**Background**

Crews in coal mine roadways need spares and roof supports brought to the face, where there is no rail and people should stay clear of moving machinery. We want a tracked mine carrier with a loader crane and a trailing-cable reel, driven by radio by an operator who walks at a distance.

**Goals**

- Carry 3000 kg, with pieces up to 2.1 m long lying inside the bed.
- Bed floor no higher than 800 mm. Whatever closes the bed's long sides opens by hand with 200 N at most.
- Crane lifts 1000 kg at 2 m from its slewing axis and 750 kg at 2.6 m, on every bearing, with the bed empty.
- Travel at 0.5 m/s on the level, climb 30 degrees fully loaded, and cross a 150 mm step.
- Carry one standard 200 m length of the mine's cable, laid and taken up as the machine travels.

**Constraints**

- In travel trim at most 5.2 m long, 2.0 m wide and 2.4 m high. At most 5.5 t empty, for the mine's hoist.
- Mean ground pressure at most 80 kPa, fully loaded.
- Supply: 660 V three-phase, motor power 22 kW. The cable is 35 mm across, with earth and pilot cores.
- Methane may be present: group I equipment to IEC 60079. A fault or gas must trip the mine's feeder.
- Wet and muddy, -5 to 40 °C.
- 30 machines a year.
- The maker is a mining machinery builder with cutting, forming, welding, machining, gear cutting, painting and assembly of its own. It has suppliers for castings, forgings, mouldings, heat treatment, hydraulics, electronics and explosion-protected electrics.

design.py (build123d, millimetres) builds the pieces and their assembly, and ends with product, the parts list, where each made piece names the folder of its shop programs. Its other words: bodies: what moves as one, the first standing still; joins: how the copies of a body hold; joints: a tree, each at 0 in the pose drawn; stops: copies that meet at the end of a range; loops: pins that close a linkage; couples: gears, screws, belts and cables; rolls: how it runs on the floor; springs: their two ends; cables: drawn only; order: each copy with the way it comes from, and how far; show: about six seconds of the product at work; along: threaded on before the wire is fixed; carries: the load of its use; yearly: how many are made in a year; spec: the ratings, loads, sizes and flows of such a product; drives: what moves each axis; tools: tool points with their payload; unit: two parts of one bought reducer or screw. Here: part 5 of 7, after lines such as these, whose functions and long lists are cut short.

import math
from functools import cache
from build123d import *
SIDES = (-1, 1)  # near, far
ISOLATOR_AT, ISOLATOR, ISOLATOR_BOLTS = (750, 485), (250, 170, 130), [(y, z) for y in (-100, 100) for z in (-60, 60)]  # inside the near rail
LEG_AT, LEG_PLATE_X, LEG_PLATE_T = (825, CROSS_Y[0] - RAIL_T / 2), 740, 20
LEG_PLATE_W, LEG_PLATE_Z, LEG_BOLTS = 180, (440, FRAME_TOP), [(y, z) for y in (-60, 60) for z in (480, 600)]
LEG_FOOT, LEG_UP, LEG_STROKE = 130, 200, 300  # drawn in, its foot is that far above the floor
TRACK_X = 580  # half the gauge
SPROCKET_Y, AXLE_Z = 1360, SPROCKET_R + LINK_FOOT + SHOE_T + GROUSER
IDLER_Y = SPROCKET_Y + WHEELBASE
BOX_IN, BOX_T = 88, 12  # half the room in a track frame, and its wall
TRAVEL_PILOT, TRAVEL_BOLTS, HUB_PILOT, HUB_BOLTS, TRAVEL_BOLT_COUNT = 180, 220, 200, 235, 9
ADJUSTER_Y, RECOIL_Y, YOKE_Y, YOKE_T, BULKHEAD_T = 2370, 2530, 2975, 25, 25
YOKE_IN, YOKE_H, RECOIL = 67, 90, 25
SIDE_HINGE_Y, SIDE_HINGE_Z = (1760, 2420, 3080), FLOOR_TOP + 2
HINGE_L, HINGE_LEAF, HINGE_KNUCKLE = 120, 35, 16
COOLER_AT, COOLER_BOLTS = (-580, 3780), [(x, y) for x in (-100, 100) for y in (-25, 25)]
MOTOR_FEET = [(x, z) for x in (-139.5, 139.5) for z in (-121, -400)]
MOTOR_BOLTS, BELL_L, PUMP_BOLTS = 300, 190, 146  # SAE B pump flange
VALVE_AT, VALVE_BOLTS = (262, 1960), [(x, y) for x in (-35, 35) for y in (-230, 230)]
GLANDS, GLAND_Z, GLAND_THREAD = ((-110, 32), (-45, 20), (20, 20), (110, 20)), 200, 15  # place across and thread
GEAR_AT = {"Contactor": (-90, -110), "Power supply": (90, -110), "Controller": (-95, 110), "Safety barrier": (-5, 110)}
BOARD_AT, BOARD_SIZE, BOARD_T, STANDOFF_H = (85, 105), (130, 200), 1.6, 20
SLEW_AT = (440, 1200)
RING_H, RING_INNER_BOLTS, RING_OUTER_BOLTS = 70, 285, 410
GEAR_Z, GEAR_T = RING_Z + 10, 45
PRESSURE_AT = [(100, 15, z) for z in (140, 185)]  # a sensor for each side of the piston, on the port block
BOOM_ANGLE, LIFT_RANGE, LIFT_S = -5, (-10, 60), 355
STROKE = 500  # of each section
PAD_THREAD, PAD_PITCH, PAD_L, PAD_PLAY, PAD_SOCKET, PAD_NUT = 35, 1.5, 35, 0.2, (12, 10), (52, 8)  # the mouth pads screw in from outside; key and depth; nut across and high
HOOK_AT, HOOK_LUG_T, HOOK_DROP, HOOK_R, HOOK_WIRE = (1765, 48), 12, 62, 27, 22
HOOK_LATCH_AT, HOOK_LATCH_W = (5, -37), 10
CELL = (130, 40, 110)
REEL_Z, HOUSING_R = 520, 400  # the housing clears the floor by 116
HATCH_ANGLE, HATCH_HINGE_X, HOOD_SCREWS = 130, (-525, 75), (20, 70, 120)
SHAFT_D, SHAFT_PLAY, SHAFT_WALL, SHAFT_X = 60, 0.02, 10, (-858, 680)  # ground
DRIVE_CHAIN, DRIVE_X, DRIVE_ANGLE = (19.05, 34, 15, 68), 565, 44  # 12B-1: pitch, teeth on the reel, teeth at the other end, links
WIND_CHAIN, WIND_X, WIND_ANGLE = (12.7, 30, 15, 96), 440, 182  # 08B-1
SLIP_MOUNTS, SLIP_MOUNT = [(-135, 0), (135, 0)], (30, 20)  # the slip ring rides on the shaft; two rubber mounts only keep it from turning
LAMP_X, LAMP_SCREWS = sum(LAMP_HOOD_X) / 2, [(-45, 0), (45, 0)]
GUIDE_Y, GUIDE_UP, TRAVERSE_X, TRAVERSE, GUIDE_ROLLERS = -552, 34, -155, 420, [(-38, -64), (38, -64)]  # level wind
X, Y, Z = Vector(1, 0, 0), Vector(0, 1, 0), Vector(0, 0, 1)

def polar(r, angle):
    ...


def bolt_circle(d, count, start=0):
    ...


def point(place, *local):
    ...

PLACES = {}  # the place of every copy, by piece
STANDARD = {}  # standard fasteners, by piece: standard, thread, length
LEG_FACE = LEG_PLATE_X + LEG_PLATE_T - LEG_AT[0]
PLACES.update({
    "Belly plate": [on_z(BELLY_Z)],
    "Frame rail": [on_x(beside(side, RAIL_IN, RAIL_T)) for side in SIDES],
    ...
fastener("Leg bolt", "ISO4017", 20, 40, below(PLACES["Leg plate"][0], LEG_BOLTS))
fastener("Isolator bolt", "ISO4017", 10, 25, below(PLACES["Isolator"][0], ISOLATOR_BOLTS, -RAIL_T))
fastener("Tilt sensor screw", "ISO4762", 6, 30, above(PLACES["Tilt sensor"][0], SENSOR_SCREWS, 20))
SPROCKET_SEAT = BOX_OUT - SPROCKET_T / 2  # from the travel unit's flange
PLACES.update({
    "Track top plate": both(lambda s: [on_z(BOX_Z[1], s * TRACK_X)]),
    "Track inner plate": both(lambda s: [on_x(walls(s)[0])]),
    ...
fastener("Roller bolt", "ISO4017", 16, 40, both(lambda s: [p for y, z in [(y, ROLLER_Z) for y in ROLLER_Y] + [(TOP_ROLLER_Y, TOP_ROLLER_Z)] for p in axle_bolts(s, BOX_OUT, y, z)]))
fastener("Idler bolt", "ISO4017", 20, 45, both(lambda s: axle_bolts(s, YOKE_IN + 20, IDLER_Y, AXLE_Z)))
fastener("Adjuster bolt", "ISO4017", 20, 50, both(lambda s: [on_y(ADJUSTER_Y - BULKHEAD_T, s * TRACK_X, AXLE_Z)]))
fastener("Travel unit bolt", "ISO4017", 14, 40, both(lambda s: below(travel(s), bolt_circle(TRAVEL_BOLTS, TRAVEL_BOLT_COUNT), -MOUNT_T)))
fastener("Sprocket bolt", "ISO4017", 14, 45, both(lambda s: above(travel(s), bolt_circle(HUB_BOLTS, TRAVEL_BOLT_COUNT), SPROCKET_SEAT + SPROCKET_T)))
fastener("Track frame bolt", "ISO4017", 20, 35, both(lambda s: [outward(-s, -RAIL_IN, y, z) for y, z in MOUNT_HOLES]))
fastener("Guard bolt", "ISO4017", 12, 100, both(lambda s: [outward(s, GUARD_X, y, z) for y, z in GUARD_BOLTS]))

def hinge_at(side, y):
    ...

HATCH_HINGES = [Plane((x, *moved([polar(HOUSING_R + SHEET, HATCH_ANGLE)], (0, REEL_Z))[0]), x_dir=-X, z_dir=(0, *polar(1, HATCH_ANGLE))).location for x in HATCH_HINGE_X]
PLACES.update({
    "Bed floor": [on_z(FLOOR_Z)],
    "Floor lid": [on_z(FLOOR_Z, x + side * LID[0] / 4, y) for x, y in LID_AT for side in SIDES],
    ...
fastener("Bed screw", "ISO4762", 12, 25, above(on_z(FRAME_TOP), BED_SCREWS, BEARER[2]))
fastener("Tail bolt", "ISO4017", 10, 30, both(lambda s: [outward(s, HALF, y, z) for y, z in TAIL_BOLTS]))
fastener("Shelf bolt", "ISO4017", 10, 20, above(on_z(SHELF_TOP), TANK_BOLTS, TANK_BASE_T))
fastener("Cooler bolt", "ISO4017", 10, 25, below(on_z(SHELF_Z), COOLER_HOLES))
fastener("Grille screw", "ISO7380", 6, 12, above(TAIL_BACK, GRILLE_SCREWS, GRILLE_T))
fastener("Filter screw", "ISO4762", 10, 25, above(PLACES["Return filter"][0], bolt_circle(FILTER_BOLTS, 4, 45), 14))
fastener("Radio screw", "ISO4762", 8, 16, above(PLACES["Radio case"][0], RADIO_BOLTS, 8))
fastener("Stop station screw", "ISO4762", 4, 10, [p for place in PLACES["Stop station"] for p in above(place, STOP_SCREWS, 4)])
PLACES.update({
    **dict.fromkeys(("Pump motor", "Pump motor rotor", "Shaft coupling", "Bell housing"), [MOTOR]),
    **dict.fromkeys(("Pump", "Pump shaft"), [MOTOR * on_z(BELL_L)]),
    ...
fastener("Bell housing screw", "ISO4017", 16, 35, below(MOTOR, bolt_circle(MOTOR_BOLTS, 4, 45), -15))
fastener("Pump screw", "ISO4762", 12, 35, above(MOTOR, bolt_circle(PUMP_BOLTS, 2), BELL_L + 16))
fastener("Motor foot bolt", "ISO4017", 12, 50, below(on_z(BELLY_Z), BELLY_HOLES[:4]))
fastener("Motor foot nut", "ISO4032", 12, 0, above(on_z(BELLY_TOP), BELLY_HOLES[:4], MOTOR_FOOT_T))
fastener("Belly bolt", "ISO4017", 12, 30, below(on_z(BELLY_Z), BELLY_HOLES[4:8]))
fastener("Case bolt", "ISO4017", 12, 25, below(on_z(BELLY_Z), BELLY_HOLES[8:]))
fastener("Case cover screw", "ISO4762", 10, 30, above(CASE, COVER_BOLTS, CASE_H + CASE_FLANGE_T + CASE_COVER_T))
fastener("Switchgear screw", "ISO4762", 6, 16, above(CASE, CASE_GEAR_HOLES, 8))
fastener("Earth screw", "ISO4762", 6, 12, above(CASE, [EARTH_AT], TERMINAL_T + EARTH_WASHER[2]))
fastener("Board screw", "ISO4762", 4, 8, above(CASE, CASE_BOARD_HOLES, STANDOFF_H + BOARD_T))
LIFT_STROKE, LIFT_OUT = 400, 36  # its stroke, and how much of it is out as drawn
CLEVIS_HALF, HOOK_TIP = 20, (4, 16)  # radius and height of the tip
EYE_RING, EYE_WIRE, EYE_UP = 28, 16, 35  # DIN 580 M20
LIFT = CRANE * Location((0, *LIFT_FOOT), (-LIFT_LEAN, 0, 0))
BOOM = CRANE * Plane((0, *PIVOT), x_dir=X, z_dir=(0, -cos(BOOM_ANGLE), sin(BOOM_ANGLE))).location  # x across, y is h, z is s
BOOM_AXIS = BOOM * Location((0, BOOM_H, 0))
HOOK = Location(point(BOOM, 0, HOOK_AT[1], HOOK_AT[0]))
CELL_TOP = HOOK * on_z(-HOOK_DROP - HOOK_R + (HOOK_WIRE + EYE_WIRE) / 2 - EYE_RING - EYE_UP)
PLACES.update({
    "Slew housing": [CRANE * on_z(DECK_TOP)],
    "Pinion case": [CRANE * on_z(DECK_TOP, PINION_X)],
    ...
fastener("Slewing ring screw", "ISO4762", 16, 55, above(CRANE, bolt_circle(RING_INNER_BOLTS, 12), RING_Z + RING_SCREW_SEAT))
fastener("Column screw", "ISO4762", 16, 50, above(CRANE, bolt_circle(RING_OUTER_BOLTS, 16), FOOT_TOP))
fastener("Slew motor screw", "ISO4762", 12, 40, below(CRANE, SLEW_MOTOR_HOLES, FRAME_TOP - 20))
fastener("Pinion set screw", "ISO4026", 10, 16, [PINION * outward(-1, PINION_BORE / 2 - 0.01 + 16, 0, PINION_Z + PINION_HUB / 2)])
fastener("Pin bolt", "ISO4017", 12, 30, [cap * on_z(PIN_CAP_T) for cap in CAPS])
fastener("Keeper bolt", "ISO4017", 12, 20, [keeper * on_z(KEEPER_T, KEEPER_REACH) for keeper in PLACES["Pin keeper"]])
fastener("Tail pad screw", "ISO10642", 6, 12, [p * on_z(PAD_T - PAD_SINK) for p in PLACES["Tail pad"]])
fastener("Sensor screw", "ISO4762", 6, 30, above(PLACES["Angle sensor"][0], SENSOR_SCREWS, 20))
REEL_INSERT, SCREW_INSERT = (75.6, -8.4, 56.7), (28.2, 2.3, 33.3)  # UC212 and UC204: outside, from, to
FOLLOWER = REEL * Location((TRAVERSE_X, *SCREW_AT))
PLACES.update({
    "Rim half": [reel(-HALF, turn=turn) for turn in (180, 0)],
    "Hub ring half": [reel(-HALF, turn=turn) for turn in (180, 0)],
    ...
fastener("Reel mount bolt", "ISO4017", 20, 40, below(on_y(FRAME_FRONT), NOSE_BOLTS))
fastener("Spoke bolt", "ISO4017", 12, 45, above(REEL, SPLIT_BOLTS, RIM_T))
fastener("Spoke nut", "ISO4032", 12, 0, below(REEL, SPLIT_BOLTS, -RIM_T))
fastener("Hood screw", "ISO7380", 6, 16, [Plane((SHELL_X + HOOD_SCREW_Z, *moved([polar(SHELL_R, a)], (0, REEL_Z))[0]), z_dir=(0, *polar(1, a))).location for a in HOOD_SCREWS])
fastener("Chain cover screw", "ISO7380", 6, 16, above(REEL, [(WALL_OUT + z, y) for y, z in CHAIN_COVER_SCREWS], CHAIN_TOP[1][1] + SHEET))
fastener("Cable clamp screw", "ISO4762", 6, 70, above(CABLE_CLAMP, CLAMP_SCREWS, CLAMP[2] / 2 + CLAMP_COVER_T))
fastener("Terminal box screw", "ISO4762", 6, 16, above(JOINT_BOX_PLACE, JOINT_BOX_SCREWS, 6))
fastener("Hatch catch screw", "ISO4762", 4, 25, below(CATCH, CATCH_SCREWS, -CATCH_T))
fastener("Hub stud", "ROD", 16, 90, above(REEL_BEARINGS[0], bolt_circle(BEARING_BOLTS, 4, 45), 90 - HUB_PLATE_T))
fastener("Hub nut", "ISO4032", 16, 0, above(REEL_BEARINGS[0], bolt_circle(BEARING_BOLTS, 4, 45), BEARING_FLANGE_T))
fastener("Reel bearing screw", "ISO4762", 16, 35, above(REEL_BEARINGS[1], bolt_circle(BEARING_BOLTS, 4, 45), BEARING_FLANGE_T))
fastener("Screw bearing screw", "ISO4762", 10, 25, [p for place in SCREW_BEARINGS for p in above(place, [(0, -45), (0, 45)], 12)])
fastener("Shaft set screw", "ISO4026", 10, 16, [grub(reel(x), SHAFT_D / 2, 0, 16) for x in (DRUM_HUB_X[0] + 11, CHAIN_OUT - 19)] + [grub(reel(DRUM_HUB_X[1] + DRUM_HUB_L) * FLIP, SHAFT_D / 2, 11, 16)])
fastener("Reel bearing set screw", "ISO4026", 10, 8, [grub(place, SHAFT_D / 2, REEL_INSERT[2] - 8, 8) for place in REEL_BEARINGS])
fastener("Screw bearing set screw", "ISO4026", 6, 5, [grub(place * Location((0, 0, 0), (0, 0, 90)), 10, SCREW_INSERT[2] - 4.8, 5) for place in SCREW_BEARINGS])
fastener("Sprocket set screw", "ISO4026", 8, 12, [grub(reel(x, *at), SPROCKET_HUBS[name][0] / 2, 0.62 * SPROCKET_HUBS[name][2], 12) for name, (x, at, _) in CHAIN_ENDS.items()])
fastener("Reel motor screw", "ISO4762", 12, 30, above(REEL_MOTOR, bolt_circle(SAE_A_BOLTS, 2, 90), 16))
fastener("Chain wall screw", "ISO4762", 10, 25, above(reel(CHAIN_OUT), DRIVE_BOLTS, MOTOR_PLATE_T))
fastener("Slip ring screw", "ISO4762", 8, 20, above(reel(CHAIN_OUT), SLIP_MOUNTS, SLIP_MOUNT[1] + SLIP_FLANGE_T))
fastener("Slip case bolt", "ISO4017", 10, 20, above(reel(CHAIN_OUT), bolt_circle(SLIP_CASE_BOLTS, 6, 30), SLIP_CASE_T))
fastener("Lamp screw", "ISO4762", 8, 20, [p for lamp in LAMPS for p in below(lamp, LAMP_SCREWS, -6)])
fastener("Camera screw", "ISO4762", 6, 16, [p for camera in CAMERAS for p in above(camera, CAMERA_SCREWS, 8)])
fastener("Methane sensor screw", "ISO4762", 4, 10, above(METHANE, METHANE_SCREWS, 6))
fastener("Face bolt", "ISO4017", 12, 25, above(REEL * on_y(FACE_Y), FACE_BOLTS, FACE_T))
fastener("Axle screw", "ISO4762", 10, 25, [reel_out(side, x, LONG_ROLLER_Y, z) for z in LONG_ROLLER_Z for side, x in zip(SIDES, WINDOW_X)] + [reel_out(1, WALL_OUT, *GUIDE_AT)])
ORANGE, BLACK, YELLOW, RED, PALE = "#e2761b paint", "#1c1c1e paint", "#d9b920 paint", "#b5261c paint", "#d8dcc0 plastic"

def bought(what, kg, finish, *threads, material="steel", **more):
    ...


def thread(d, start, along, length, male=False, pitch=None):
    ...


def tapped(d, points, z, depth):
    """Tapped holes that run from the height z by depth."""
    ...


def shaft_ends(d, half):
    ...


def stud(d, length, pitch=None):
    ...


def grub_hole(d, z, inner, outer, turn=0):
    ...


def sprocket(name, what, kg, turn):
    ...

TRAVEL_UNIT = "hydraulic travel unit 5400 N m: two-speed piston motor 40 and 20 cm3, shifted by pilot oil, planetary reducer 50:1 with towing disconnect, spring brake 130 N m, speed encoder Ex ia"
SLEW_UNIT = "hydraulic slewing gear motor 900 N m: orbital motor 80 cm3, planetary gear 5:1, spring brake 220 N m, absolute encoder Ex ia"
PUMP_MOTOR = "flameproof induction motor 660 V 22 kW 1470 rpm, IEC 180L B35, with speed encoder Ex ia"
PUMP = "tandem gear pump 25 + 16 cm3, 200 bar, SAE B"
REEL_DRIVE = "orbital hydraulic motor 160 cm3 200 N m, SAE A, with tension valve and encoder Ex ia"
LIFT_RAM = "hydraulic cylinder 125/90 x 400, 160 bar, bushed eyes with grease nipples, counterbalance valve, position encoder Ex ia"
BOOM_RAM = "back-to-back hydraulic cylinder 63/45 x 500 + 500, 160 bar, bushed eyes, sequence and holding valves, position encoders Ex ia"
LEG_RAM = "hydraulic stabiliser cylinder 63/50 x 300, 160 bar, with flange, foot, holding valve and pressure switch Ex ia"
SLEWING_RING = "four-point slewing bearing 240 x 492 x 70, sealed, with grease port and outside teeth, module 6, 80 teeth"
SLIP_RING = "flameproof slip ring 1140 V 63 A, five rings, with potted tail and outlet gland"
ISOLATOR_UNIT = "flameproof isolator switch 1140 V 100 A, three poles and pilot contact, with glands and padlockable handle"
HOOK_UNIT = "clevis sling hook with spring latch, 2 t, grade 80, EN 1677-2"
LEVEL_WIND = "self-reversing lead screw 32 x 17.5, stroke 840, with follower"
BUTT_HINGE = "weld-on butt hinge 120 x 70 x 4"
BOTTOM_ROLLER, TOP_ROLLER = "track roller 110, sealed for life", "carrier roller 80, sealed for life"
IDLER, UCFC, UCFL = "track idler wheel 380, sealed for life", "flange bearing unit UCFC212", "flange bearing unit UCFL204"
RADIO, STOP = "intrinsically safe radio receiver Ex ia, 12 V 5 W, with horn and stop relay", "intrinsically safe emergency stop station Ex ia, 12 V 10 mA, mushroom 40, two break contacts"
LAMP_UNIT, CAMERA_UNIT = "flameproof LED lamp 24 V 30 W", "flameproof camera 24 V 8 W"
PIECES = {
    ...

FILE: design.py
    "Leg barrel": bought(LEG_RAM, 16, ORANGE, *[thread(20, (LEG_FACE, *at), X, 22) for at in LEG_BOLTS]),
    "Leg rod": bought(LEG_RAM, 9, "chrome"),
    "Isolator": bought(ISOLATOR_UNIT, 14, "grey paint", *tapped(10, ISOLATOR_BOLTS, 0, 16), material="cast iron"),
    "Isolator handle": bought(ISOLATOR_UNIT, 0.4, RED),
    "Tilt sensor": bought("two-axis tilt sensor Ex ia, 12 V, CAN", 0.3, "stainless steel", material="stainless steel"),
    "Track chain": bought("steel track chain, pitch 135, 39 links, with triple-grouser shoes 300", 225, "blackened steel"),
    "Bottom roller": bought(BOTTOM_ROLLER, 8, BLACK),
    "Bottom roller shaft": bought(BOTTOM_ROLLER, 2.4, BLACK, *shaft_ends(16, BOX_IN)),
    "Top roller": bought(TOP_ROLLER, 3.8, BLACK),
    "Top roller shaft": bought(TOP_ROLLER, 2.4, BLACK, *shaft_ends(16, BOX_IN)),
    "Idler": bought(IDLER, 38, BLACK),
    "Idler shaft": bought(IDLER, 2.4, BLACK, *shaft_ends(20, YOKE_IN)),
    "Track adjuster": bought("grease track adjuster 56 x 70 with tie bolt", 23, BLACK, *tapped(20, [(0, 0)], 0, 32), thread(30, (0, 0, YOKE_Y + YOKE_T - ADJUSTER_Y), Z, 30, True)),
    "Adjuster nut": bought("hexagon nut M30, ISO 4032", 0.23, "blackened steel", *tapped(30, [(0, 0)], 0, 25.6)),
    "Travel motor": bought(TRAVEL_UNIT, 36, BLACK, *tapped(14, bolt_circle(TRAVEL_BOLTS, TRAVEL_BOLT_COUNT), 0, 22)),
    "Travel hub": bought(TRAVEL_UNIT, 36, BLACK, *tapped(14, bolt_circle(HUB_BOLTS, TRAVEL_BOLT_COUNT), SPROCKET_SEAT, -22)),
    "Hinge fixed leaf": bought(BUTT_HINGE, 0.24, "#4a3424 paint"),
    "Hinge moving leaf": bought(BUTT_HINGE, 0.16, "#4a3424 paint"),
    "Latch screw": bought("shoulder screw ISO 7379 10 x 16, M8", 0.02, "blackened steel", stud(8, 13)),
    "Latch spring": bought("five disc springs DIN 2093 A 20 in series, 10.2 x 20, free 7.75, 1400 N at 6.2", 0.01, "blackened steel", material="spring steel"),
    "Side buffer": bought("rubber foot with stud 30 x 15, M8 x 20", 0.03, "black rubber", stud(8, 20), material="rubber NR"),
    "Hose grommet": bought("open grommet 26 x 40, for plate of 10", 0.02, "black rubber", material="rubber NBR"),

    "Cable grommet": bought("rubber cable sleeve 22 x 30 with collars, 160 long", 0.07, "black rubber", material="rubber NBR"),
    "Window grommet": bought("rubber edge trim for plate of 10, closed to a loop of 30 x 70", 0.01, "black rubber", material="rubber NBR"),
    "Rail grommet": bought("rubber edge trim for plate of 12, closed to a ring of 140", 0.06, "black rubber", material="rubber NBR"),
    "Column grommet": bought("rubber edge trim for plate of 10, closed to a loop of 50 x 100", 0.03, "black rubber", material="rubber NBR"),
    **dict.fromkeys(("Drain plug", "Access plug"), bought("screw plug DIN 910 M20 x 1.5", 0.067, "zinc steel", stud(20, 14, 1.5))),
    "Drain seal": bought("copper sealing ring DIN 7603 20 x 24 x 1.5", 0.002, "copper", material="copper"),
    "Grease nipple": bought("grease nipple M8 x 1, DIN 71412 A", 0.004, "zinc steel", stud(8, 5.5, 1)),
    "Earth terminal": bought("bare ring terminal 10 mm2, M6", 0.004, "tin", material="copper"),
    "Earth washer": bought("spring lock washer M6, DIN 127 B, 6.1 x 11.8 x 1.6", 0.001, "zinc steel"),
    "Return filter": bought("tank-top return filter 160 l/min, 10 micron, with filler, breather and flange O-ring", 6, "#7a3020 paint", material="aluminium"),
    "Oil cooler": bought("air-oil cooler 250 W/K, 10 kW at 40 K, its fan driven by a hydraulic gear motor", 19, BLACK, *tapped(10, COOLER_BOLTS, 0, 20), material="aluminium"),
    "Radio case": bought(RADIO, 7, ORANGE),
    "Radio lid": bought(RADIO, 1.5, RED),
    "Stop station": bought(STOP, 0.15, "yellow plastic", material="PC"),
    "Stop button": bought(STOP, 0.03, "red plastic", material="PC"),
    "Material box": bought("steel material box 1170 x 610 x 365", 45, "#3a3630 paint", prop=True),
    "Pipe bundle": bought("bundle of twelve galvanised pipes 102 x 1100", 140, "zinc steel", prop=True),
    "Pump motor": bought(PUMP_MOTOR, 190, "#3c5a78 paint", material="cast iron"),
    "Pump motor rotor": bought(PUMP_MOTOR, 60, "steel"),
    "Shaft coupling": bought("jaw coupling size 55, bores 48 and 22.22, keyed", 7, "steel", material="cast iron"),
    "Bell housing": bought("bell housing IEC 180 to SAE B", 16, "#3c5a78 paint", *tapped(12, bolt_circle(PUMP_BOLTS, 2), BELL_L, -22), *tapped(16, bolt_circle(MOTOR_BOLTS, 4, 45), 0, 18), material="cast iron"),
    "Pump": bought(PUMP, 19, BLACK, material="cast iron"),
    "Pump shaft": bought(PUMP, 1.2, "steel"),
    "Valve bank": bought("load-sensing proportional valve bank, seven sections and a shift valve, 250 bar, fourteen flameproof coils 24 V 1.2 A, with main and port relief valves", 54, BLACK, *tapped(12, VALVE_BOLTS, 0, 25), material="cast iron"),
    "Power gland": bought("flameproof cable gland M32 x 1.5", 0.2, "brass", stud(32, GLAND_THREAD), material="brass"),
    "Control gland": bought("flameproof cable gland M20 x 1.5", 0.08, "brass", stud(20, GLAND_THREAD, 1.5), material="brass"),
    "Contactor": bought("vacuum contactor 1140 V 80 A, coil 24 V, with fuses and motor protection relay", 6, "grey plastic", material="PA6"),
    "Power supply": bought("transformer power supply 660 V to 24 V 20 A, fused", 9, "zinc steel"),
    "Controller": bought("mobile machine controller 24 V 10 W, CAN, fourteen PWM outputs, with load moment limiter", 0.9, "black plastic", material="aluminium"),
    "Safety barrier": bought("intrinsically safe supply 24 V to 12 V 1.5 A, Ex ia, with CAN barrier, safety relay and pilot diode", 0.8, "#2a5aa8 plastic", material="PA6"),
    "Board standoff": bought("hexagon standoff M4 x 20, male and female", 0.007, "brass", stud(4, 8), *tapped(4, [(0, 0)], STANDOFF_H, -9), material="brass"),
    "Slewing inner ring": bought(SLEWING_RING, 21, "blackened steel"),
    "Slewing outer ring": bought(SLEWING_RING, 37, "blackened steel", *tapped(16, bolt_circle(RING_OUTER_BOLTS, 16), RING_H, -35)),
    "Slew motor": bought(SLEW_UNIT, 29, BLACK, material="cast iron"),
    "Slew motor shaft": bought(SLEW_UNIT, 3.5, "steel"),
    "Lift barrel": bought(LIFT_RAM, 48, ORANGE, *[thread(14, at, -Y, 14, pitch=1.5) for at in PRESSURE_AT]),
    "Lift rod": bought(LIFT_RAM, 42, "chrome"),
    "Pressure sensor": bought("pressure sensor 250 bar Ex ia, 12 V, CAN, M14 x 1.5, with O-ring", 0.09, "stainless steel", stud(14, 12, 1.5), material="stainless steel"),
    "Extension barrel": bought(BOOM_RAM, 30, ORANGE),
    "Extension rod": bought(BOOM_RAM, 11, "chrome"),
    "Pad nut": bought("slotted lock nut KM 7, M35 x 1.5", 0.06, "blackened steel", thread(PAD_THREAD, (0, 0, 0), Z, PAD_NUT[1], pitch=PAD_PITCH)),
    "Angle sensor": bought("boom angle sensor Ex ia, 12 V, absolute encoder, CAN", 0.3, "#a8501a paint", material="stainless steel"),
    "Hook": bought(HOOK_UNIT, 0.9, "blackened steel", thread(12, (CLEVIS_HALF - 12, 0, 0), X, 12)),
    "Hook latch": bought(HOOK_UNIT, 0.01, "zinc steel"),
    "Hook pin": bought("clevis screw pin 16 x 28, M12, sold with the hook", 0.09, "blackened steel", stud(12, 16)),
    "Load cell": bought("S-beam load cell 3 t, wireless, Ex ia, M20", 3.8, "stainless steel", *tapped(20, [(0, 0)], 0, -32), *tapped(20, [(0, 0)], -CELL[2], 32), material="stainless steel"),
    "Eye bolt": bought("lifting eye bolt DIN 580 M20, 1.2 t", 0.42, "zinc steel", stud(20, 30)),
    "Methane sensor": bought("methane sensor Ex ia, 12 V 2 W, with trip contact and standby battery", 1.1, "stainless steel", material="stainless steel"),
    "Lamp": bought(LAMP_UNIT, 3.2, "#2c2e30 paint", *tapped(8, LAMP_SCREWS, 0, 16), material="aluminium"),
    "Lamp glass": bought(LAMP_UNIT, 0.3, "clear", material="glass"),
    "Camera": bought(CAMERA_UNIT, 7, "stainless steel", material="stainless steel"),
    "Camera window": bought(CAMERA_UNIT, 0.05, "black glass", material="glass"),
    "Slip ring stator": bought(SLIP_RING, 22, "grey paint"),
    "Slip ring rotor": bought(SLIP_RING, 9, "steel", grub_hole(10, -19, SHAFT_D / 2, 50)),
    "Slip ring mount": bought("rubber mount 30 x 20, stud M8 x 20 and tapped hole M8", 0.04, "black rubber", stud(8, 20), *tapped(8, [(0, 0)], SLIP_MOUNT[1], -8), material="rubber NR"),
    "Terminal box": bought("flameproof terminal box 1140 V 63 A, five terminals, with glands for 35 and 21", 5, "grey paint", material="cast iron"),
    "Hatch catch": bought("magnetic catch 46 x 19 x 14, 60 N", 0.03, "black plastic", material="PA6"),
    "Trailing cable": bought("mine trailing cable 660 V 3 x 16 + 10 mm2 with pilot core, 35 across, 200 m", 450, "black rubber", material="rubber"),
    "Cable clamp": bought("pipe clamp DIN 3015-1, size 5, bore 33.7, with cover plate", 0.13, "black plastic", material="PA6"),
    "Roller spring": bought("crest-to-crest wave spring 26 x 36, free 10, 40 N at 6", 0.008, "stainless steel", material="stainless steel"),
    "Shaft plug": bought("ribbed tube plug 60 x 10", 0.02, "black plastic", material="LDPE"),
    "Reel key": bought("parallel key DIN 6885 A 18 x 11 x 50", 0.07, "steel"),
    "Reel bearing": bought(UCFC, 4, BLACK, material="cast iron"),
    "Reel bearing ring": bought(UCFC, 0.85, "blackened steel", grub_hole(10, REEL_INSERT[2] - 8, SHAFT_D / 2, REEL_INSERT[0] / 2)),
    "Screw bearing": bought(UCFL, 0.38, ORANGE, material="cast iron"),
    "Screw bearing ring": bought(UCFL, 0.08, "blackened steel", grub_hole(6, SCREW_INSERT[2] - 4.8, 10, SCREW_INSERT[0] / 2, 90)),
    **sprocket("Reel sprocket", "sprocket 12B-1, 34 teeth", 4.1, DRIVE_ANGLE),
    **sprocket("Motor sprocket", "sprocket 12B-1, 15 teeth", 0.9, DRIVE_ANGLE),
    **sprocket("Wind drive sprocket", "sprocket 08B-1, 30 teeth", 1.8, WIND_ANGLE),
    **sprocket("Wind screw sprocket", "sprocket 08B-1, 15 teeth", 0.3, WIND_ANGLE),
    "Drive chain": bought("roller chain 12B-1, simplex, 68 pitches", 1.6, "steel"),
    "Wind chain": bought("roller chain 08B-1, simplex, 96 pitches", 0.85, "steel"),
    "Reel motor": bought(REEL_DRIVE, 7.5, BLACK, material="cast iron"),
    "Reel motor shaft": bought(REEL_DRIVE, 1, "steel"),
    "Wind screw": bought(LEVEL_WIND, 6.8, "blackened steel"),
    "Wind screw key": bought("parallel key DIN 6885 A 6 x 6 x 22", 0.006, "steel"),
    "Wind follower": bought(LEVEL_WIND, 6.5, ORANGE, *tapped(12, GUIDE_ROLLERS, -30, 20)),
    "Side roller screw": bought("shoulder screw ISO 7379 20 x 100, M16", 0.35, "blackened steel", stud(16, 22)),
    "Guide roller screw": bought("shoulder screw ISO 7379 16 x 60, M12", 0.14, "blackened steel", stud(12, 18)),
}


# ---------------------------------------------------------------- Order of assembly; every screw but the earth screw goes in with medium thread lock

UP, DOWN, FAR, NEAR, REAR, FRONT = Z, -Z, X, -X, Y, -Y
SIDE_NAMES = {1: "near", 2: "far"}


def copies(*names, half=None):
    """The copies of these pieces, or their first or second half; a name with its number stands for itself."""
    found = []
    for name in names:
        every = [f"{name}-{k + 1}" for k in range(len(PLACES[name]))] if name in PLACES else [name]
        found += every[(half - 1) * len(every) // 2:half * len(every) // 2] if half and name in PLACES else every
    return found


def numbered(name, first, last):
    return copies(name)[first - 1:last]


def place_of(copy):
    name, number = copy.rsplit("-", 1)
    return PLACES[name][int(number) - 1]


def put(way, travel, *names, half=None):
    """One step."""
    return [{"put": copies(*names, half=half), **({"from": list(way), "travel": travel} if travel else {})}]


def each(way, travel, *names, half=None):
    """A step for each copy."""
    return [step for copy in copies(*names, half=half) for step in put(way, travel, copy)]


def axial(travel, *names, half=None):
    """Pieces that go in along their own axes, a step for each direction."""
    ways = {}
    for copy in copies(*names, half=half):
        ways.setdefault(tuple(round(v, 6) for v in place_of(copy).z_axis.direction), []).append(copy)
    return [step for way, found in ways.items() for step in put(way, travel, *found)]


def screw(*names, half=None):
    return [step for name in names for step in axial(STANDARD[name.rsplit("-", 1)[0]][2] + 10, name, half=half)]


def start(*names, half=None):
    return put(None, 0, *names, half=half)


def aside(name, way, travel, *steps):
    """A group that is built on the bench and then goes in as one."""
    return [{"group": name, "steps": sum(steps, [])}] + put(way, travel, "@" + name)


def wound(name):
    return [{"put": [name], "in_place": "wound"}]


def members(steps):
    return [copy for step in steps for copy in (members(step["steps"]) if "group" in step else step["put"]) if copy[0] != "@"]


BOOM_OUT, BOOM_UP = BOOM.z_axis.direction, BOOM.y_axis.direction
HATCH_OUT = Vector(0, *polar(1, HATCH_ANGLE))


def track_frame(k):
    out = X * SIDES[k - 1]
    return sum([start("Track inner plate", half=k), each(out, 200, "Adjuster bulkhead", "Track end plate", half=k), put(out, 200, *copies("Yoke guide", half=k)[:2]),
                put(out, 100, "Track outer plate", half=k), put(REAR, 450, *copies("Yoke guide", half=k)[2:]),
                each(UP, 100, "Track top plate", "Top roller lug", half=k), each(-out, 100, "Drive plate", "Drive post", "Mount tube", "Mount flange", half=k)], [])


def yoke(k):
    return start("Yoke plate", half=k) + put(REAR, 100, "Yoke arm", half=k)


def guard(k):
    out = X * SIDES[k - 1]
    return start("Side guard", half=k) + put(-out, 100, "Guard spacer", half=k) + put(out, 50, "Lashing eye", half=k)


def track_unit(k):
    side, out = SIDE_NAMES[k], X * SIDES[k - 1]
    *bolts, last = copies("Track frame bolt", half=k)
    return aside(f"{side} track unit", out, 450, track_frame(k),
                 aside(f"{side} idler unit", REAR, 1040, yoke(k), put(FRONT, 100, "Recoil spring", half=k), put(FRONT, 500, "Track adjuster", half=k), put(REAR, 40, "Adjuster nut", half=k),
                       put(REAR, 300, "Idler", "Idler shaft", half=k), screw("Idler bolt", half=k)),
                 screw("Adjuster bolt", half=k),
                 *[put(DOWN, 150, roller, shaft) for roller, shaft in zip(copies("Bottom roller", half=k), copies("Bottom roller shaft", half=k))],
                 put(UP, 120, "Top roller", "Top roller shaft", half=k), screw("Roller bolt", half=k),
                 put(out, 280, "Travel motor", "Travel hub", half=k), screw("Travel unit bolt", half=k), put(out, 220, "Track sprocket", half=k), screw("Sprocket bolt", half=k),
                 wound(f"Track chain-{k}"), aside(f"{side} guard", out, 100, guard(k)), screw("Guard bolt", half=k)) + screw(*bolts) + put(-out, 45 if k == 1 else 550, last)


def drop_side(k):
    side, out = SIDE_NAMES[k].capitalize(), X * SIDES[k - 1]
    ribs = numbered("Side rib", 1, 3) if k == 1 else numbered("Side rib", 4, 5)
    ends = each(FRONT, 50, f"Side end plate-{2 * k - 1}", f"Latch pin-{k}") + each(REAR, 50, f"Side end plate-{2 * k}", f"Latch pin-{k + 2}")
    return start(f"{side} side panel") + put(out, 100, f"{side} side rail") + put(out, 100, *ribs) + ends


def stop_station(k):
    return axial(50, f"Stop station-{k}", f"Stop button-{k}") + screw(*numbered("Stop station screw", 2 * k - 1, 2 * k))


def hinges(way, first, last):
    return [step for k in range(first, last + 1) for step in put(way, 50, f"Hinge fixed leaf-{k}", f"Hinge moving leaf-{k}")]


def halves(name):
    return start(f"{name} boom half-1") + put(FAR, 100, f"{name} boom half-2")


def pinned(name, cap, bolt, keeper=None):
    way = -place_of(name).z_axis.direction
    kept = put(-way, 30, f"Pin keeper-{keeper}") + screw(f"Keeper bolt-{keeper}") if keeper else []
    return put(way, 240, name) + kept + put(-way, 30, cap) + screw(bolt)


def mouth_pads(k):
    """The six pads in the mouth of the outer or the middle section."""
    return axial(45, "Mouth pad", half=k) + axial(25, "Pad nut", half=k)


def tail_pads(k):
    return axial(20, "Tail pad", half=k) + screw("Tail pad screw", half=k)


WELDMENTS = {
    "main frame": sum([start("Belly plate"), put(NEAR, 100, "Frame rail-1"), put(FAR, 100, "Frame rail-2"), put(UP, 450, "Cross plate", "Front cross plate"), put(FRONT, 100, "Frame nose plate"), put(UP, 100, "Deck rib"),
                       each(FAR, 100, "Front gusset", "Leg plate"), put(UP, 100, "Bed seat"), put(REAR, 350, "Tail shelf"),
                       each(UP, 120, "Crane deck", "Rear gusset", "Slew housing", "Pinion case", "Pinion lid")], []),
    **{f"{side} {name}": steps(k) for k, side in SIDE_NAMES.items() for name, steps in (("track frame", track_frame), ("yoke", yoke), ("guard", guard), ("side", drop_side))},
    "control case": start("Case base") + put(UP, 50, "Case end") + put(UP, 270, "Case side") + put(UP, 50, "Case flange"),
    "tank": start("Tank base") + put(UP, 50, "Tank shell") + put(REAR, 50, "Tank back") + put(NEAR, 80, "Tank end-1") + put(FAR, 80, "Tank end-2") + put(UP, 50, "Filter ring") + put(FRONT, 50, "Suction pipe")
            + put(DOWN, 50, "Drain boss"),
    "tail": start("Tail hood") + put(FRONT, 450, "Cooler duct") + put(FRONT, 450, "Tail ballast") + put(NEAR, 50, "Tail side-1") + put(FAR, 50, "Tail side-2") + put(UP, 50, "Lamp plate-2"),
    "column": sum([start("Column foot"), put(UP, 50, "Column side-1"), put(FAR, 150, "Column back", "Column front"), put(FAR, 200, "Column side-2"), put(FAR, 180, "Pivot boss"), put(FRONT, 250, "Cylinder lug")], []),
    "outer boom": sum([halves("Outer"), put(-BOOM_OUT, 50, "Boom back plate"), put(BOOM_OUT, 50, "Outer collar"), axial(30, "Pad boss", half=1), put(NEAR, 50, "Near cheek"), put(FAR, 50, "Far cheek"),
                       put(BOOM_UP, 80, "Cylinder saddle")], []),
    "middle section": halves("Middle") + put(BOOM_OUT, 50, "Middle collar") + axial(30, "Pad boss", half=2),
    "inner section": sum([halves("Inner"), put(BOOM_UP, 80, "Tip web"), put(NEAR, 50, "Tip bracket-1"), put(FAR, 50, "Tip bracket-2"), put(BOOM_OUT, 50, "Boom tip cap"), put(-BOOM_UP, 50, "Hook lug")], []),
    "reel frame": sum([start("Reel beam"), put(REAR, 50, "Reel mount plate"), put(FRONT, 100, "Reel far wall"), put(FAR, 50, "Bearing pad"), put(NEAR, 100, "Reel trough"), put(NEAR, 100, "Reel arm"), put(NEAR, 100, "Rim half-1"),
                       put(NEAR, 100, "Upright spoke-1", "Split spoke-1", "Split spoke-2"), each(UP, 130, "Hub ring half-1", "Hub plate half-1"), each(FRONT, 250, "Cable chute", "Fairlead near end", "Near face pad"),
                       each(FAR, 300, "Chain case inner wall", "Fairlead bottom", "Chain case outer wall"), put(FRONT, 200, "Chain guard"), put(FRONT, 50, "Far face pad"), put(UP, 100, "Fairlead top"),
                       put(FAR, 100, "Lamp hood"), put(REAR, 120, "Lamp plate-1")], []),
    "reel hood": start("Rim half-2") + put(NEAR, 100, "Upright spoke-2", "Split spoke-3", "Split spoke-4") + each(DOWN, 130, "Hub ring half-2", "Hub plate half-2") + put(UP, 100, "Reel hood"),
    "drum": start("Drum core") + put(NEAR, 130, "Drum divider") + put(NEAR, 50, "Drum flange-1") + put(FAR, 50, "Drum flange-2") + put(NEAR, 80, "Drum hub-1") + put(FAR, 80, "Drum hub-2")
            + put(REAR, 220, "Clamp bracket"),
    "hatch": start("Reel hatch") + axial(50, "Hatch handle"),
    "slip ring case": start("Slip case flange") + each(FAR, 50, "Slip case shell", "Slip case end") + put(UP, 50, "Camera bracket"),
    "fairlead face": start("Fairlead face") + put(REAR, 80, "Fairlead far end", "Roller cheek") + put(FRONT, 50, "Side roller lug"),
    "bed": sum([start("Bed floor"), put(DOWN, 100, "Bearer", "Front bearer"), put(NEAR, 100, "Near skirt"), put(FAR, 100, "Far skirt"), each(FRONT, 100, "Front skirt", "Mudguard"), put(NEAR, 50, "Mudguard side"),
                each(UP, 50, "Post", "Post cap"), put(UP, 400, "Front panel", "Notch panel", "Cross wall panel", "Rear board"), each(UP, 80, "Wall rail", "Notch rail", "Cross wall rail"),
                put(UP, 50, "Bed eye"), axial(50, "Latch boss")], []),
}
INNER_SECTION = members(WELDMENTS["inner section"] + tail_pads(2))
MIDDLE_SECTION = members(WELDMENTS["middle section"] + tail_pads(1)) + copies("Mouth pad", "Pad nut", half=2)
HOOK_SEAT = point(HOOK, 0, 0, -HOOK_DROP)

ORDER = sum([
    WELDMENTS["main frame"], put(FAR, 30, "Rail grommet"), axial(20, "Grease nipple-1"), axial(40, "Tilt sensor"), screw("Tilt sensor screw"), track_unit(1), track_unit(2),
    put(FAR, 100, "Leg barrel", "Leg rod"), screw("Leg bolt"),
    aside("power pack", UP, 480, start("Pump motor", "Pump motor rotor"), put(FRONT, 100, "Shaft coupling"), put(FRONT, 200, "Bell housing"), screw(*copies("Bell housing screw")),
          put(FRONT, 80, "Pump", "Pump shaft"), screw("Pump screw")),
    screw("Motor foot bolt"), [{"put": [nut], "path": [[0, 0, 20], [x / 2, 0, 0], [0, 0, 450]]} for nut, (x, _) in zip(copies("Motor foot nut"), MOTOR_FEET)],
    put(UP, 480, "Valve bank"), screw("Belly bolt"),
    aside("control case", UP, 480, WELDMENTS["control case"], axial(30, "Power gland-1", "Power gland-2", "Control gland"), each(UP, 300, "Earth terminal", "Earth washer"), screw("Earth screw"),
          put(UP, 300, *GEAR_AT), screw("Switchgear screw"), put(UP, 300, "Board standoff"), put(UP, 300, "Valve driver board"), screw("Board screw"), put(UP, 50, "Case cover"), screw("Case cover screw")),
    screw("Case bolt"), aside("tank", UP, 200, WELDMENTS["tank"], axial(20, "Drain seal"), axial(30, "Drain plug")), screw("Shelf bolt"), put(UP, 200, "Oil cooler"), screw("Cooler bolt"),
    aside("tail", REAR, 450, WELDMENTS["tail"], put(UP, 30, "Hose grommet"), axial(50, "Lamp", "Lamp glass", half=2), screw("Lamp screw", half=2), put(UP, 50, "Camera", "Camera window", half=2),
          screw("Camera screw", half=2), put(UP, 50, "Radio case", "Radio lid"), screw("Radio screw"), stop_station(1), axial(30, "Vent grille"), screw("Grille screw")),
    screw("Tail bolt"), put(UP, 300, "Return filter"), screw("Filter screw"),
    put(UP, 130, "Slewing inner ring", "Slewing outer ring"), screw("Slewing ring screw"),
    aside("slew drive", DOWN, 250, start("Slew motor", "Slew motor shaft"), put(UP, 90, "Slew pinion"), screw("Pinion set screw")), screw("Slew motor screw"),
    aside("column", UP, 100, WELDMENTS["column"], axial(70, "Pivot bush"), axial(20, "Grease nipple-2", "Grease nipple-3", "Access plug"), axial(30, "Column grommet")), screw(*copies("Column screw")),
    aside("lift cylinder", UP, 200, start("Lift barrel", "Lift rod"), axial(25, "Pressure sensor")), pinned("Foot pin-1", "Large pin cap-3", "Pin bolt-3", 3),
    aside("boom", UP, 200, WELDMENTS["outer boom"],
          aside("middle section", BOOM_OUT, 1600, WELDMENTS["middle section"], tail_pads(1), aside("inner section", BOOM_OUT, 1700, WELDMENTS["inner section"], tail_pads(2)), mouth_pads(2)),
          mouth_pads(1), put(BOOM_UP, 120, "Extension barrel", "Extension rod"), put(BOOM_UP, 80, "Root sleeve", "Tip sleeve"),
          pinned("Root pin-1", "Small pin cap-1", "Pin bolt-4"), pinned("Tip pin-1", "Small pin cap-2", "Pin bolt-5"), axial(40, "Angle sensor"), screw("Sensor screw")),
    pinned("Boom pin-1", "Large pin cap-1", "Pin bolt-1", 1), [{"put": [copy], "path": [[0, -110, 0], [0, 0, -150]]} for copy in copies("Lift sleeve")], pinned("Boom pin-2", "Large pin cap-2", "Pin bolt-2", 2),
    aside("hook", DOWN, 60, start("Hook", "Hook latch"), [{"group": "load cell", "steps": start("Load cell") + axial(40, "Eye bolt")},  # its eye presses the latch back
          {"put": ["@load cell"], "turn": {"at": HOOK_SEAT, "axis": [1, 0, 0], "angle": 100}, "from": [0, 1, 1], "travel": 80, "aside": {"Hook latch-1": [0, -20, 12]}}]),
    axial(60, "Hook pin"),
    aside("reel", FRONT, 200, WELDMENTS["reel frame"], axial(30, "Power gland-3"), put(NEAR, 30, "Hatch catch"), screw("Hatch catch screw"),
          aside("drum", UP, 800, WELDMENTS["drum"], put(REAR, 200, "Cable clamp", "Terminal box"), screw("Cable clamp screw", "Terminal box screw"), wound("Trailing cable-1")),
          aside("reel shaft", FAR, 1500, start("Reel shaft"), axial(20, "Reel key-1", "Reel key-2")), screw("Shaft set screw-1", "Shaft set screw-3"),
          [{"put": ["Window grommet-1"], "path": [[0, 0, 60], [-25, 0, 0], [0, 0, 330]]}],
          put(FAR, 400, "Far drum spacer"), put(FAR, 400, "Reel bearing-2", "Reel bearing ring-2"), screw("Reel bearing screw", "Reel bearing set screw-2"),
          axial(20, "Reel key-3"), put(FAR, 300, "Wind drive sprocket"), axial(20, "Reel key-4"), put(FAR, 200, "Reel sprocket"),
          [{"group": "level wind", "steps": start("Wind screw", "Wind follower") + put(DOWN, 50, "Guide roller") + axial(90, "Guide roller screw")},
           {"put": ["@level wind"], "path": [[90, 0, 0], [0, -250, 0]]}], put(NEAR, 1100, "Guide rod"), screw("Axle screw-5"),
          put(NEAR, 60, "Screw bearing-1", "Screw bearing ring-1"), put(FAR, 130, "Screw bearing-2", "Screw bearing ring-2"), screw("Screw bearing screw", "Screw bearing set screw"),
          axial(15, "Wind screw key"), put(FAR, 60, "Wind screw sprocket"),
          aside("reel motor", FAR, 100, start("Reel motor plate"), put(FAR, 80, "Reel motor", "Reel motor shaft"), screw("Reel motor screw"), put(NEAR, 60, "Motor sprocket")),
          screw(*copies("Sprocket set screw")), wound("Wind chain-1"), wound("Drive chain-1"), screw("Chain wall screw"),
          axial(30, "Slip ring mount"), put(FAR, 130, "Slip ring stator", "Slip ring rotor"), screw("Slip ring screw", "Shaft set screw-2"),
          aside("slip ring case", FAR, 300, WELDMENTS["slip ring case"], put(UP, 50, "Camera", "Camera window", half=1), screw("Camera screw", half=1)), screw("Slip case bolt"),
          put(FRONT, 250, "Lamp", "Lamp glass", half=1), screw("Lamp screw", half=1),
          aside("reel hood", UP, 450, WELDMENTS["reel hood"], aside("hatch", HATCH_OUT, 100, WELDMENTS["hatch"]), hinges(HATCH_OUT, 7, 8)), screw("Spoke bolt"), axial(30, "Spoke nut"), screw("Hood screw"),
          put(NEAR, 130, "Near drum spacer"), put(NEAR, 100, "Reel bearing-1", "Reel bearing ring-1"), screw("Hub stud"), axial(70, "Hub nut"), screw("Reel bearing set screw-1"), put(NEAR, 30, "Shaft plug"),
          aside("chain cover", UP, 400, start("Chain cover"), axial(30, "Methane sensor"), screw("Methane sensor screw"), stop_station(3)), screw("Chain cover screw"),
          aside("fairlead face", FRONT, 320, WELDMENTS["fairlead face"],
                *[aside(f"long roller {k}", REAR, 100, start(f"Roller axle-{k}"), put(FAR, 1050, f"Long roller-{k}"), put(FAR, 20, f"Roller spring-{k}")) for k in (1, 2)], screw(*numbered("Axle screw", 1, 4)),
                put(FRONT, 100, "Side roller"), axial(140, "Side roller screw")),
          screw("Face bolt")),
    screw("Reel mount bolt"), [{"put": ["Cable grommet-1"], "path": [[0, 170, 0], [0, 0, 300]]}], put(UP, 350, "Isolator", "Isolator handle"), screw("Isolator bolt"),
    aside("bed", UP, 500, WELDMENTS["bed"], axial(30, "Side buffer"), stop_station(2),
          aside("near side", NEAR, 150, WELDMENTS["near side"]), hinges(NEAR, 1, 3), aside("far side", FAR, 150, WELDMENTS["far side"]), hinges(FAR, 4, 6),
          axial(50, "Latch spring"), put(FRONT, 50, "Side latch"), put(REAR, 50, "Rear latch"), axial(40, "Latch screw")),
    put(UP, 500, "Bed screw"), put(UP, 450, "Floor lid"), put(UP, 450, "Material box"), put(UP, 450, "Pipe bundle"),
], [])

# Fillet welds, MAG; the boom halves, the tank and the control case are welded tight all along. The first copy in each tuple is welded to those that follow it.
WELDS = [
    # main frame
    ("Belly plate-1", "Frame rail-1", "Frame rail-2", "Cross plate-1", "Cross plate-2"), ("Frame rail-1", "Front cross plate-1", "Cross plate-1", "Cross plate-2", "Frame nose plate-1",
    "Bed seat-1", "Bed seat-2", "Bed seat-3", "Bed seat-4", "Bed seat-5", "Tail shelf-1"), ("Frame rail-2", "Front cross plate-1", "Cross plate-1", "Cross plate-2", "Frame nose plate-1",
    "Front gusset-1", "Bed seat-6", "Bed seat-7", "Bed seat-8", "Bed seat-9", "Tail shelf-1", "Crane deck-1"), ("Front cross plate-1", "Deck rib-1", "Crane deck-1"),
    ("Cross plate-1", "Deck rib-1", "Crane deck-1"), ("Deck rib-1", "Crane deck-1"), ("Front gusset-1", "Leg plate-1", "Crane deck-1"), ("Crane deck-1", "Leg plate-1", "Rear gusset-1",
    "Slew housing-1", "Pinion case-1"), ("Pinion case-1", "Pinion lid-1"),
    # near track frame
    ("Track inner plate-1", "Adjuster bulkhead-1", "Track end plate-1", "Yoke guide-1", "Yoke guide-2", "Track top plate-1", "Drive plate-1", "Mount tube-1", "Mount tube-2"),
    ("Adjuster bulkhead-1", "Track outer plate-1", "Track top plate-1"), ("Track end plate-1", "Track outer plate-1", "Track top plate-1"), ("Track outer plate-1", "Yoke guide-3",
    "Yoke guide-4", "Track top plate-1"), ("Track top plate-1", "Top roller lug-1", "Top roller lug-2"), ("Drive plate-1", "Drive post-1", "Drive post-2", "Drive post-3"), ("Mount tube-1",
    "Mount flange-1"), ("Mount tube-2", "Mount flange-2"),
    # near yoke
    ("Yoke plate-1", "Yoke arm-1", "Yoke arm-2"),
    # near guard
    ("Side guard-1", "Guard spacer-1", "Guard spacer-2", "Guard spacer-3", "Guard spacer-4", "Lashing eye-1", "Lashing eye-2"),
    # near side
    ("Near side panel-1", "Near side rail-1", "Near side rail-2", "Side rib-1", "Side rib-2", "Side rib-3"), ("Near side rail-1", "Side rib-1",
    "Side rib-2", "Side rib-3", "Side end plate-1", "Side end plate-2", "Hinge moving leaf-1", "Hinge moving leaf-2", "Hinge moving leaf-3"), ("Near side rail-2", "Side rib-1", "Side rib-2",
    "Side rib-3", "Side end plate-1", "Side end plate-2"), ("Side end plate-1", "Latch pin-1"), ("Side end plate-2", "Latch pin-3"),
    # far track frame
    ("Track inner plate-2", "Adjuster bulkhead-2", "Track end plate-2", "Yoke guide-5", "Yoke guide-6", "Track top plate-2", "Drive plate-2", "Mount tube-3", "Mount tube-4"),
    ("Adjuster bulkhead-2", "Track outer plate-2", "Track top plate-2"), ("Track end plate-2", "Track outer plate-2", "Track top plate-2"), ("Track outer plate-2", "Yoke guide-7",
    "Yoke guide-8", "Track top plate-2"), ("Track top plate-2", "Top roller lug-3", "Top roller lug-4"), ("Drive plate-2", "Drive post-4", "Drive post-5", "Drive post-6"), ("Mount tube-3",
    "Mount flange-3"), ("Mount tube-4", "Mount flange-4"),
    # far yoke
    ("Yoke plate-2", "Yoke arm-3", "Yoke arm-4"),
    # far guard
    ("Side guard-2", "Guard spacer-5", "Guard spacer-6", "Guard spacer-7", "Guard spacer-8", "Lashing eye-3", "Lashing eye-4"),
    # far side
    ("Far side panel-1", "Far side rail-1", "Far side rail-2", "Side rib-4", "Side rib-5"), ("Far side rail-1", "Side rib-4", "Side rib-5",
    "Side end plate-3", "Side end plate-4", "Hinge moving leaf-4", "Hinge moving leaf-5", "Hinge moving leaf-6"), ("Far side rail-2", "Side rib-4", "Side rib-5", "Side end plate-3",
    "Side end plate-4"), ("Side end plate-3", "Latch pin-2"), ("Side end plate-4", "Latch pin-4"),
    # control case
    ("Case base-1", "Case end-1", "Case end-2", "Case side-1", "Case side-2"), ("Case end-1", "Case side-1", "Case side-2", "Case flange-1"), ("Case end-2", "Case side-1", "Case side-2",
    "Case flange-1"), ("Case side-1", "Case flange-1"), ("Case side-2", "Case flange-1"),
    # tank
    ("Tank base-1", "Tank shell-1", "Tank back-1", "Tank end-1", "Tank end-2", "Drain boss-1"), ("Tank shell-1", "Tank back-1", "Tank end-1", "Tank end-2", "Filter ring-1",
    "Suction pipe-1"), ("Tank back-1", "Tank end-1", "Tank end-2"),
    # tail
    ("Tail hood-1", "Tail side-1", "Tail side-2", "Cooler duct-1", "Tail ballast-1", "Lamp plate-2"),
    # column
    ("Column foot-1", "Column side-1", "Column back-1", "Column front-1", "Column side-2", "Cylinder lug-1", "Cylinder lug-2"), ("Column side-1", "Column back-1", "Column front-1",
    "Pivot boss-1"), ("Column back-1", "Column side-2"), ("Column front-1", "Column side-2", "Cylinder lug-1", "Cylinder lug-2"), ("Column side-2", "Pivot boss-1"),
    # outer boom
    ("Outer boom half-1", "Outer boom half-2", "Boom back plate-1", "Outer collar-1", *numbered("Pad boss", 1, 3), "Near cheek-1", *copies("Cylinder saddle")),
    ("Outer boom half-2", "Boom back plate-1", "Outer collar-1", *numbered("Pad boss", 4, 6), "Far cheek-1", *copies("Cylinder saddle")),
    # middle section
    ("Middle boom half-1", "Middle boom half-2", "Middle collar-1", *numbered("Pad boss", 7, 9)), ("Middle boom half-2", "Middle collar-1", *numbered("Pad boss", 10, 12)),
    # inner section
    ("Inner boom half-1", "Inner boom half-2", "Tip web-1", "Tip bracket-1", "Boom tip cap-1", "Hook lug-1"), ("Inner boom half-2", "Tip web-1", "Tip bracket-2", "Boom tip cap-1",
    "Hook lug-1"), ("Tip web-1", "Tip bracket-1", "Tip bracket-2"),
    # reel frame
    ("Reel beam-1", "Reel mount plate-1", "Reel far wall-1", "Reel arm-1", "Chain case outer wall-1"), ("Reel far wall-1", "Bearing pad-1", "Reel trough-1", "Cable chute-1",
    "Chain case inner wall-1", "Fairlead bottom-1", "Chain guard-1", "Fairlead top-1"), ("Reel trough-1", "Rim half-1"), ("Reel arm-1", "Rim half-1"), ("Rim half-1", "Upright spoke-1",
    "Split spoke-1", "Split spoke-2", "Fairlead near end-1"), ("Upright spoke-1", "Hub ring half-1"), ("Split spoke-1", "Hub ring half-1"), ("Split spoke-2", "Hub ring half-1"),
    ("Hub ring half-1", "Hub plate half-1"), ("Cable chute-1", "Fairlead near end-1", "Near face pad-1"), ("Fairlead near end-1", "Near face pad-1", "Fairlead top-1"), ("Near face pad-1",
    "Fairlead top-1"), ("Fairlead bottom-1", "Chain case outer wall-1", "Far face pad-1"), ("Chain case outer wall-1", "Chain guard-1", "Lamp hood-1"), ("Far face pad-1", "Fairlead top-1"),
    ("Lamp hood-1", "Lamp plate-1"),
    # reel hood
    ("Rim half-2", "Upright spoke-2", "Split spoke-3", "Split spoke-4", "Reel hood-1"), ("Upright spoke-2", "Hub ring half-2"), ("Split spoke-3", "Hub ring half-2"), ("Split spoke-4",
    "Hub ring half-2"), ("Hub ring half-2", "Hub plate half-2"), ("Reel hood-1", "Hinge fixed leaf-7", "Hinge fixed leaf-8"),
    # drum
    ("Drum core-1", "Drum flange-1", "Drum flange-2", "Drum divider-1"), ("Drum flange-1", "Drum hub-1", "Clamp bracket-1"), ("Drum divider-1", "Clamp bracket-1"), ("Drum flange-2", "Drum hub-2"),
    # slip ring case
    ("Slip case flange-1", "Slip case shell-1"), ("Slip case shell-1", "Slip case end-1", "Camera bracket-1"),
    # fairlead face
    ("Fairlead face-1", "Fairlead far end-1", "Roller cheek-1", "Roller cheek-2", "Side roller lug-1", "Side roller lug-2"), ("Roller cheek-1", "Side roller lug-1"), ("Roller cheek-2",
    "Side roller lug-2"),
    # bed
    ("Bed floor-1", "Bearer-1", "Bearer-2", "Bearer-3", "Bearer-4", "Front bearer-1", "Near skirt-1", "Far skirt-1", "Post-1", "Post-2", "Post-3", "Post-4", "Front panel-1", "Notch panel-1",
    "Cross wall panel-1", "Rear board-1"), ("Bearer-1", "Near skirt-1", "Far skirt-1"), ("Bearer-2", "Near skirt-1", "Far skirt-1"), ("Bearer-3", "Near skirt-1", "Far skirt-1"), ("Bearer-4",
    "Near skirt-1", "Far skirt-1"), ("Front bearer-1", "Near skirt-1", "Front skirt-1"), ("Near skirt-1", "Front skirt-1", "Mudguard side-1", "Hinge fixed leaf-1", "Hinge fixed leaf-2",
    "Hinge fixed leaf-3"), ("Far skirt-1", "Hinge fixed leaf-4", "Hinge fixed leaf-5", "Hinge fixed leaf-6"), ("Front skirt-1", "Mudguard-1"), ("Mudguard-1", "Mudguard side-1"), ("Post-1",
    "Post cap-1", "Front panel-1"), ("Post-2", "Post cap-2", "Front panel-1", "Notch panel-1", "Notch rail-1"), ("Post-3", "Post cap-3", "Notch panel-1", "Cross wall panel-1",
    "Notch rail-1"), ("Post-4", "Post cap-4", "Cross wall panel-1"), ("Front panel-1", "Wall rail-1"), ("Notch panel-1", "Notch rail-1"), ("Cross wall panel-1", "Cross wall rail-1"),
    ("Wall rail-1", "Latch boss-1"), ("Cross wall rail-1", "Latch boss-2"), ("Rear board-1", "Latch boss-3", "Latch boss-4"), ("Bed floor-1", *copies("Bed eye")),
    # hatch
    ("Reel hatch-1", "Hinge moving leaf-7", "Hinge moving leaf-8", "Hatch handle-1"),
]


# ---------------------------------------------------------------- Bodies and axes

def welded(name):
    return members(WELDMENTS[name])


def hinge(name, on, moves, at, axis, limits=None, **more):
    return {"name": name, "type": "hinge", "on": on, "moves": moves, "at": list(at), "axis": list(axis), **({"range": list(limits)} if limits else {}), **more}


def slide(name, on, moves, at, axis, limits, **more):
    return {**hinge(name, on, moves, at, axis, limits, **more), "type": "slide"}


def spins(body, copy, on="frame"):
    """A body that turns all round on the z axis of that copy."""
    return hinge(body, on, body, place_of(copy).position, place_of(copy).z_axis.direction)


ROLLERS = {copy.lower().replace("-", " "): copy for copy in copies("Bottom roller", "Top roller", "Long roller", "Side roller", "Guide roller")}

BODIES = {
    "frame": [],
    **{f"{side} sprocket": copies("Travel hub", "Track sprocket", "Sprocket bolt", half=k) for k, side in SIDE_NAMES.items()},
    **{f"{side} yoke": copies("Yoke plate", "Yoke arm", "Idler shaft", "Idler bolt", half=k) for k, side in SIDE_NAMES.items()},
    **{f"{side} idler": [f"Idler-{k}"] for k, side in SIDE_NAMES.items()},
    **{body: [copy] for body, copy in ROLLERS.items()},
    "pump shaft": copies("Pump motor rotor", "Shaft coupling", "Pump shaft"),
    "leg": copies("Leg rod"),
    "slew pinion": copies("Slew motor shaft", "Slew pinion", "Pinion set screw"),
    "column": welded("column") + copies("Slewing outer ring", "Column screw", "Pivot bush", "Grease nipple-2", "Grease nipple-3", "Access plug", "Column grommet", "Foot pin", "Pin keeper-3", "Keeper bolt-3",
                                        "Large pin cap-3", "Pin bolt-3"),
    "lift barrel": copies("Lift barrel", "Pressure sensor"),
    "lift rod": copies("Lift rod"),
    "boom": welded("outer boom") + copies("Mouth pad", "Pad nut", "Small pin cap", half=1) + [copy for name in ("Pin keeper", "Keeper bolt", "Large pin cap", "Pin bolt") for copy in numbered(name, 1, 2)]
            + copies("Boom pin", "Lift sleeve", "Root pin", "Root sleeve", "Pin bolt-4", "Extension rod-1", "Angle sensor", "Sensor screw"),
    "middle section": MIDDLE_SECTION + copies("Extension barrel"),
    "inner section": INNER_SECTION + copies("Tip pin", "Small pin cap-2", "Tip sleeve", "Pin bolt-5", "Extension rod-2"),
    "hook": copies("Hook", "Hook pin", "Load cell", "Eye bolt"),
    "hook latch": copies("Hook latch"),
    "drum": welded("drum") + copies("Trailing cable", "Cable clamp", "Cable clamp screw", "Terminal box", "Terminal box screw", "Near drum spacer", "Far drum spacer", "Reel shaft", "Window grommet",
                                    "Shaft plug", "Reel key", "Reel bearing ring", "Reel bearing set screw", "Shaft set screw", "Reel sprocket", "Wind drive sprocket", "Slip ring rotor",
                                    "Sprocket set screw-1", "Sprocket set screw-3"),
    "reel motor shaft": copies("Reel motor shaft", "Motor sprocket", "Sprocket set screw-2"),
    "wind screw": copies("Wind screw", "Wind screw key", "Wind screw sprocket", "Sprocket set screw-4", "Screw bearing ring", "Screw bearing set screw"),
    "wind follower": copies("Wind follower", "Guide roller screw"),
    "hatch": welded("hatch") + numbered("Hinge moving leaf", 7, 8),
    **{f"{side} side": welded(f"{side} side") + numbered("Hinge moving leaf", 3 * k - 2, 3 * k) for k, side in SIDE_NAMES.items()},
    **{f"{side} latch": [f"Side latch-{k}"] for k, side in SIDE_NAMES.items()},
    **{f"{side} rear latch": [f"Rear latch-{k}"] for k, side in SIDE_NAMES.items()},
}

SLEW_RANGE, SIDE_OPEN, LATCH_OPEN, REAR_LATCH_OPEN, HATCH_OPEN, HOOK_LATCH_OPEN, WIND_LEAD = 200, 181, 348, 182, 193, 80, 17.5
LIFT_LIMITS = [angle - BOOM_ANGLE for angle in LIFT_RANGE]
# Drop sides and hatch are moved by hand; shut, the latches and the catch hold them, and folded right back their own weight
JOINTS = [
    *[joint for k, side in SIDE_NAMES.items() for joint in (
        hinge(f"{side} track", "frame", f"{side} sprocket", (SIDES[k - 1] * TRACK_X, SPROCKET_Y, AXLE_Z), X),
        slide(f"{side} recoil", "frame", f"{side} yoke", (SIDES[k - 1] * TRACK_X, IDLER_Y, AXLE_Z), FRONT, (0, RECOIL)),
        spins(f"{side} idler", f"Idler-{k}", f"{side} yoke"),
        hinge(f"{side} side", "frame", f"{side} side", point(hinge_at(SIDES[k - 1], SIDE_HINGE_Y[1]), 0, 0, HINGE_KNUCKLE / 2), Y * SIDES[k - 1], (0, SIDE_OPEN),
              after={f"{side} latch": 70, f"{side} rear latch": 70}, holds_by="hand"),
        hinge(f"{side} latch", "frame", f"{side} latch", place_of(f"Side latch-{k}").position, Y * -SIDES[k - 1], (0, LATCH_OPEN), holds_by=[f"Latch spring-{k}", f"Side latch-{k}"]),
        hinge(f"{side} rear latch", "frame", f"{side} rear latch", place_of(f"Rear latch-{k}").position, Y * -SIDES[k - 1], (0, REAR_LATCH_OPEN), holds_by=[f"Latch spring-{k + 2}", f"Rear latch-{k}"]))],
    *[spins(body, copy, "wind follower" if "guide" in body else "frame") for body, copy in ROLLERS.items()],
    spins("pump shaft", "Pump motor rotor-1"),
    slide("leg", "frame", "leg", (*LEG_AT, LEG_UP), DOWN, (0, LEG_STROKE)),
    hinge("slew", "frame", "column", (*SLEW_AT, GEAR_Z), Z, (-SLEW_RANGE, SLEW_RANGE)),
    spins("slew pinion", "Slew pinion-1"),
    hinge("lift", "column", "boom", BOOM.position, -X, LIFT_LIMITS),
    hinge("lift barrel", "column", "lift barrel", LIFT.position, -X, (-1, 9)),
    slide("lift stroke", "lift barrel", "lift rod", LIFT.position, LIFT.z_axis.direction, (-LIFT_OUT, LIFT_STROKE - LIFT_OUT)),
    # The sequence valves send the middle section out first, and draw the inner one in first
    slide("middle section", "boom", "middle section", BOOM_AXIS.position, BOOM_OUT, (0, STROKE)),
    slide("telescope", "middle section", "inner section", BOOM_AXIS.position, BOOM_OUT, (0, STROKE)),
    hinge("hook", "inner section", "hook", HOOK.position, X, slack=True),
    hinge("hook latch", "hook", "hook latch", point(HOOK, 0, *HOOK_LATCH_AT), -X, (0, HOOK_LATCH_OPEN), holds_by=["Hook-1", "Hook latch-1"]),  # by its own spring
    hinge("reel", "frame", "drum", (0, 0, REEL_Z), X),
    spins("reel motor shaft", "Reel motor shaft-1"),
    spins("wind screw", "Wind screw-1"),
    slide("level wind", "frame", "wind follower", FOLLOWER.position, X, (-TRAVERSE, TRAVERSE)),
    hinge("hatch", "frame", "hatch", point(HATCH_HINGES[0], 0, 0, HINGE_KNUCKLE / 2), -X, (0, HATCH_OPEN), holds_by="hand"),
]
TOOL = point(CELL_TOP, 0, 0, -CELL[2] - EYE_UP - EYE_RING)
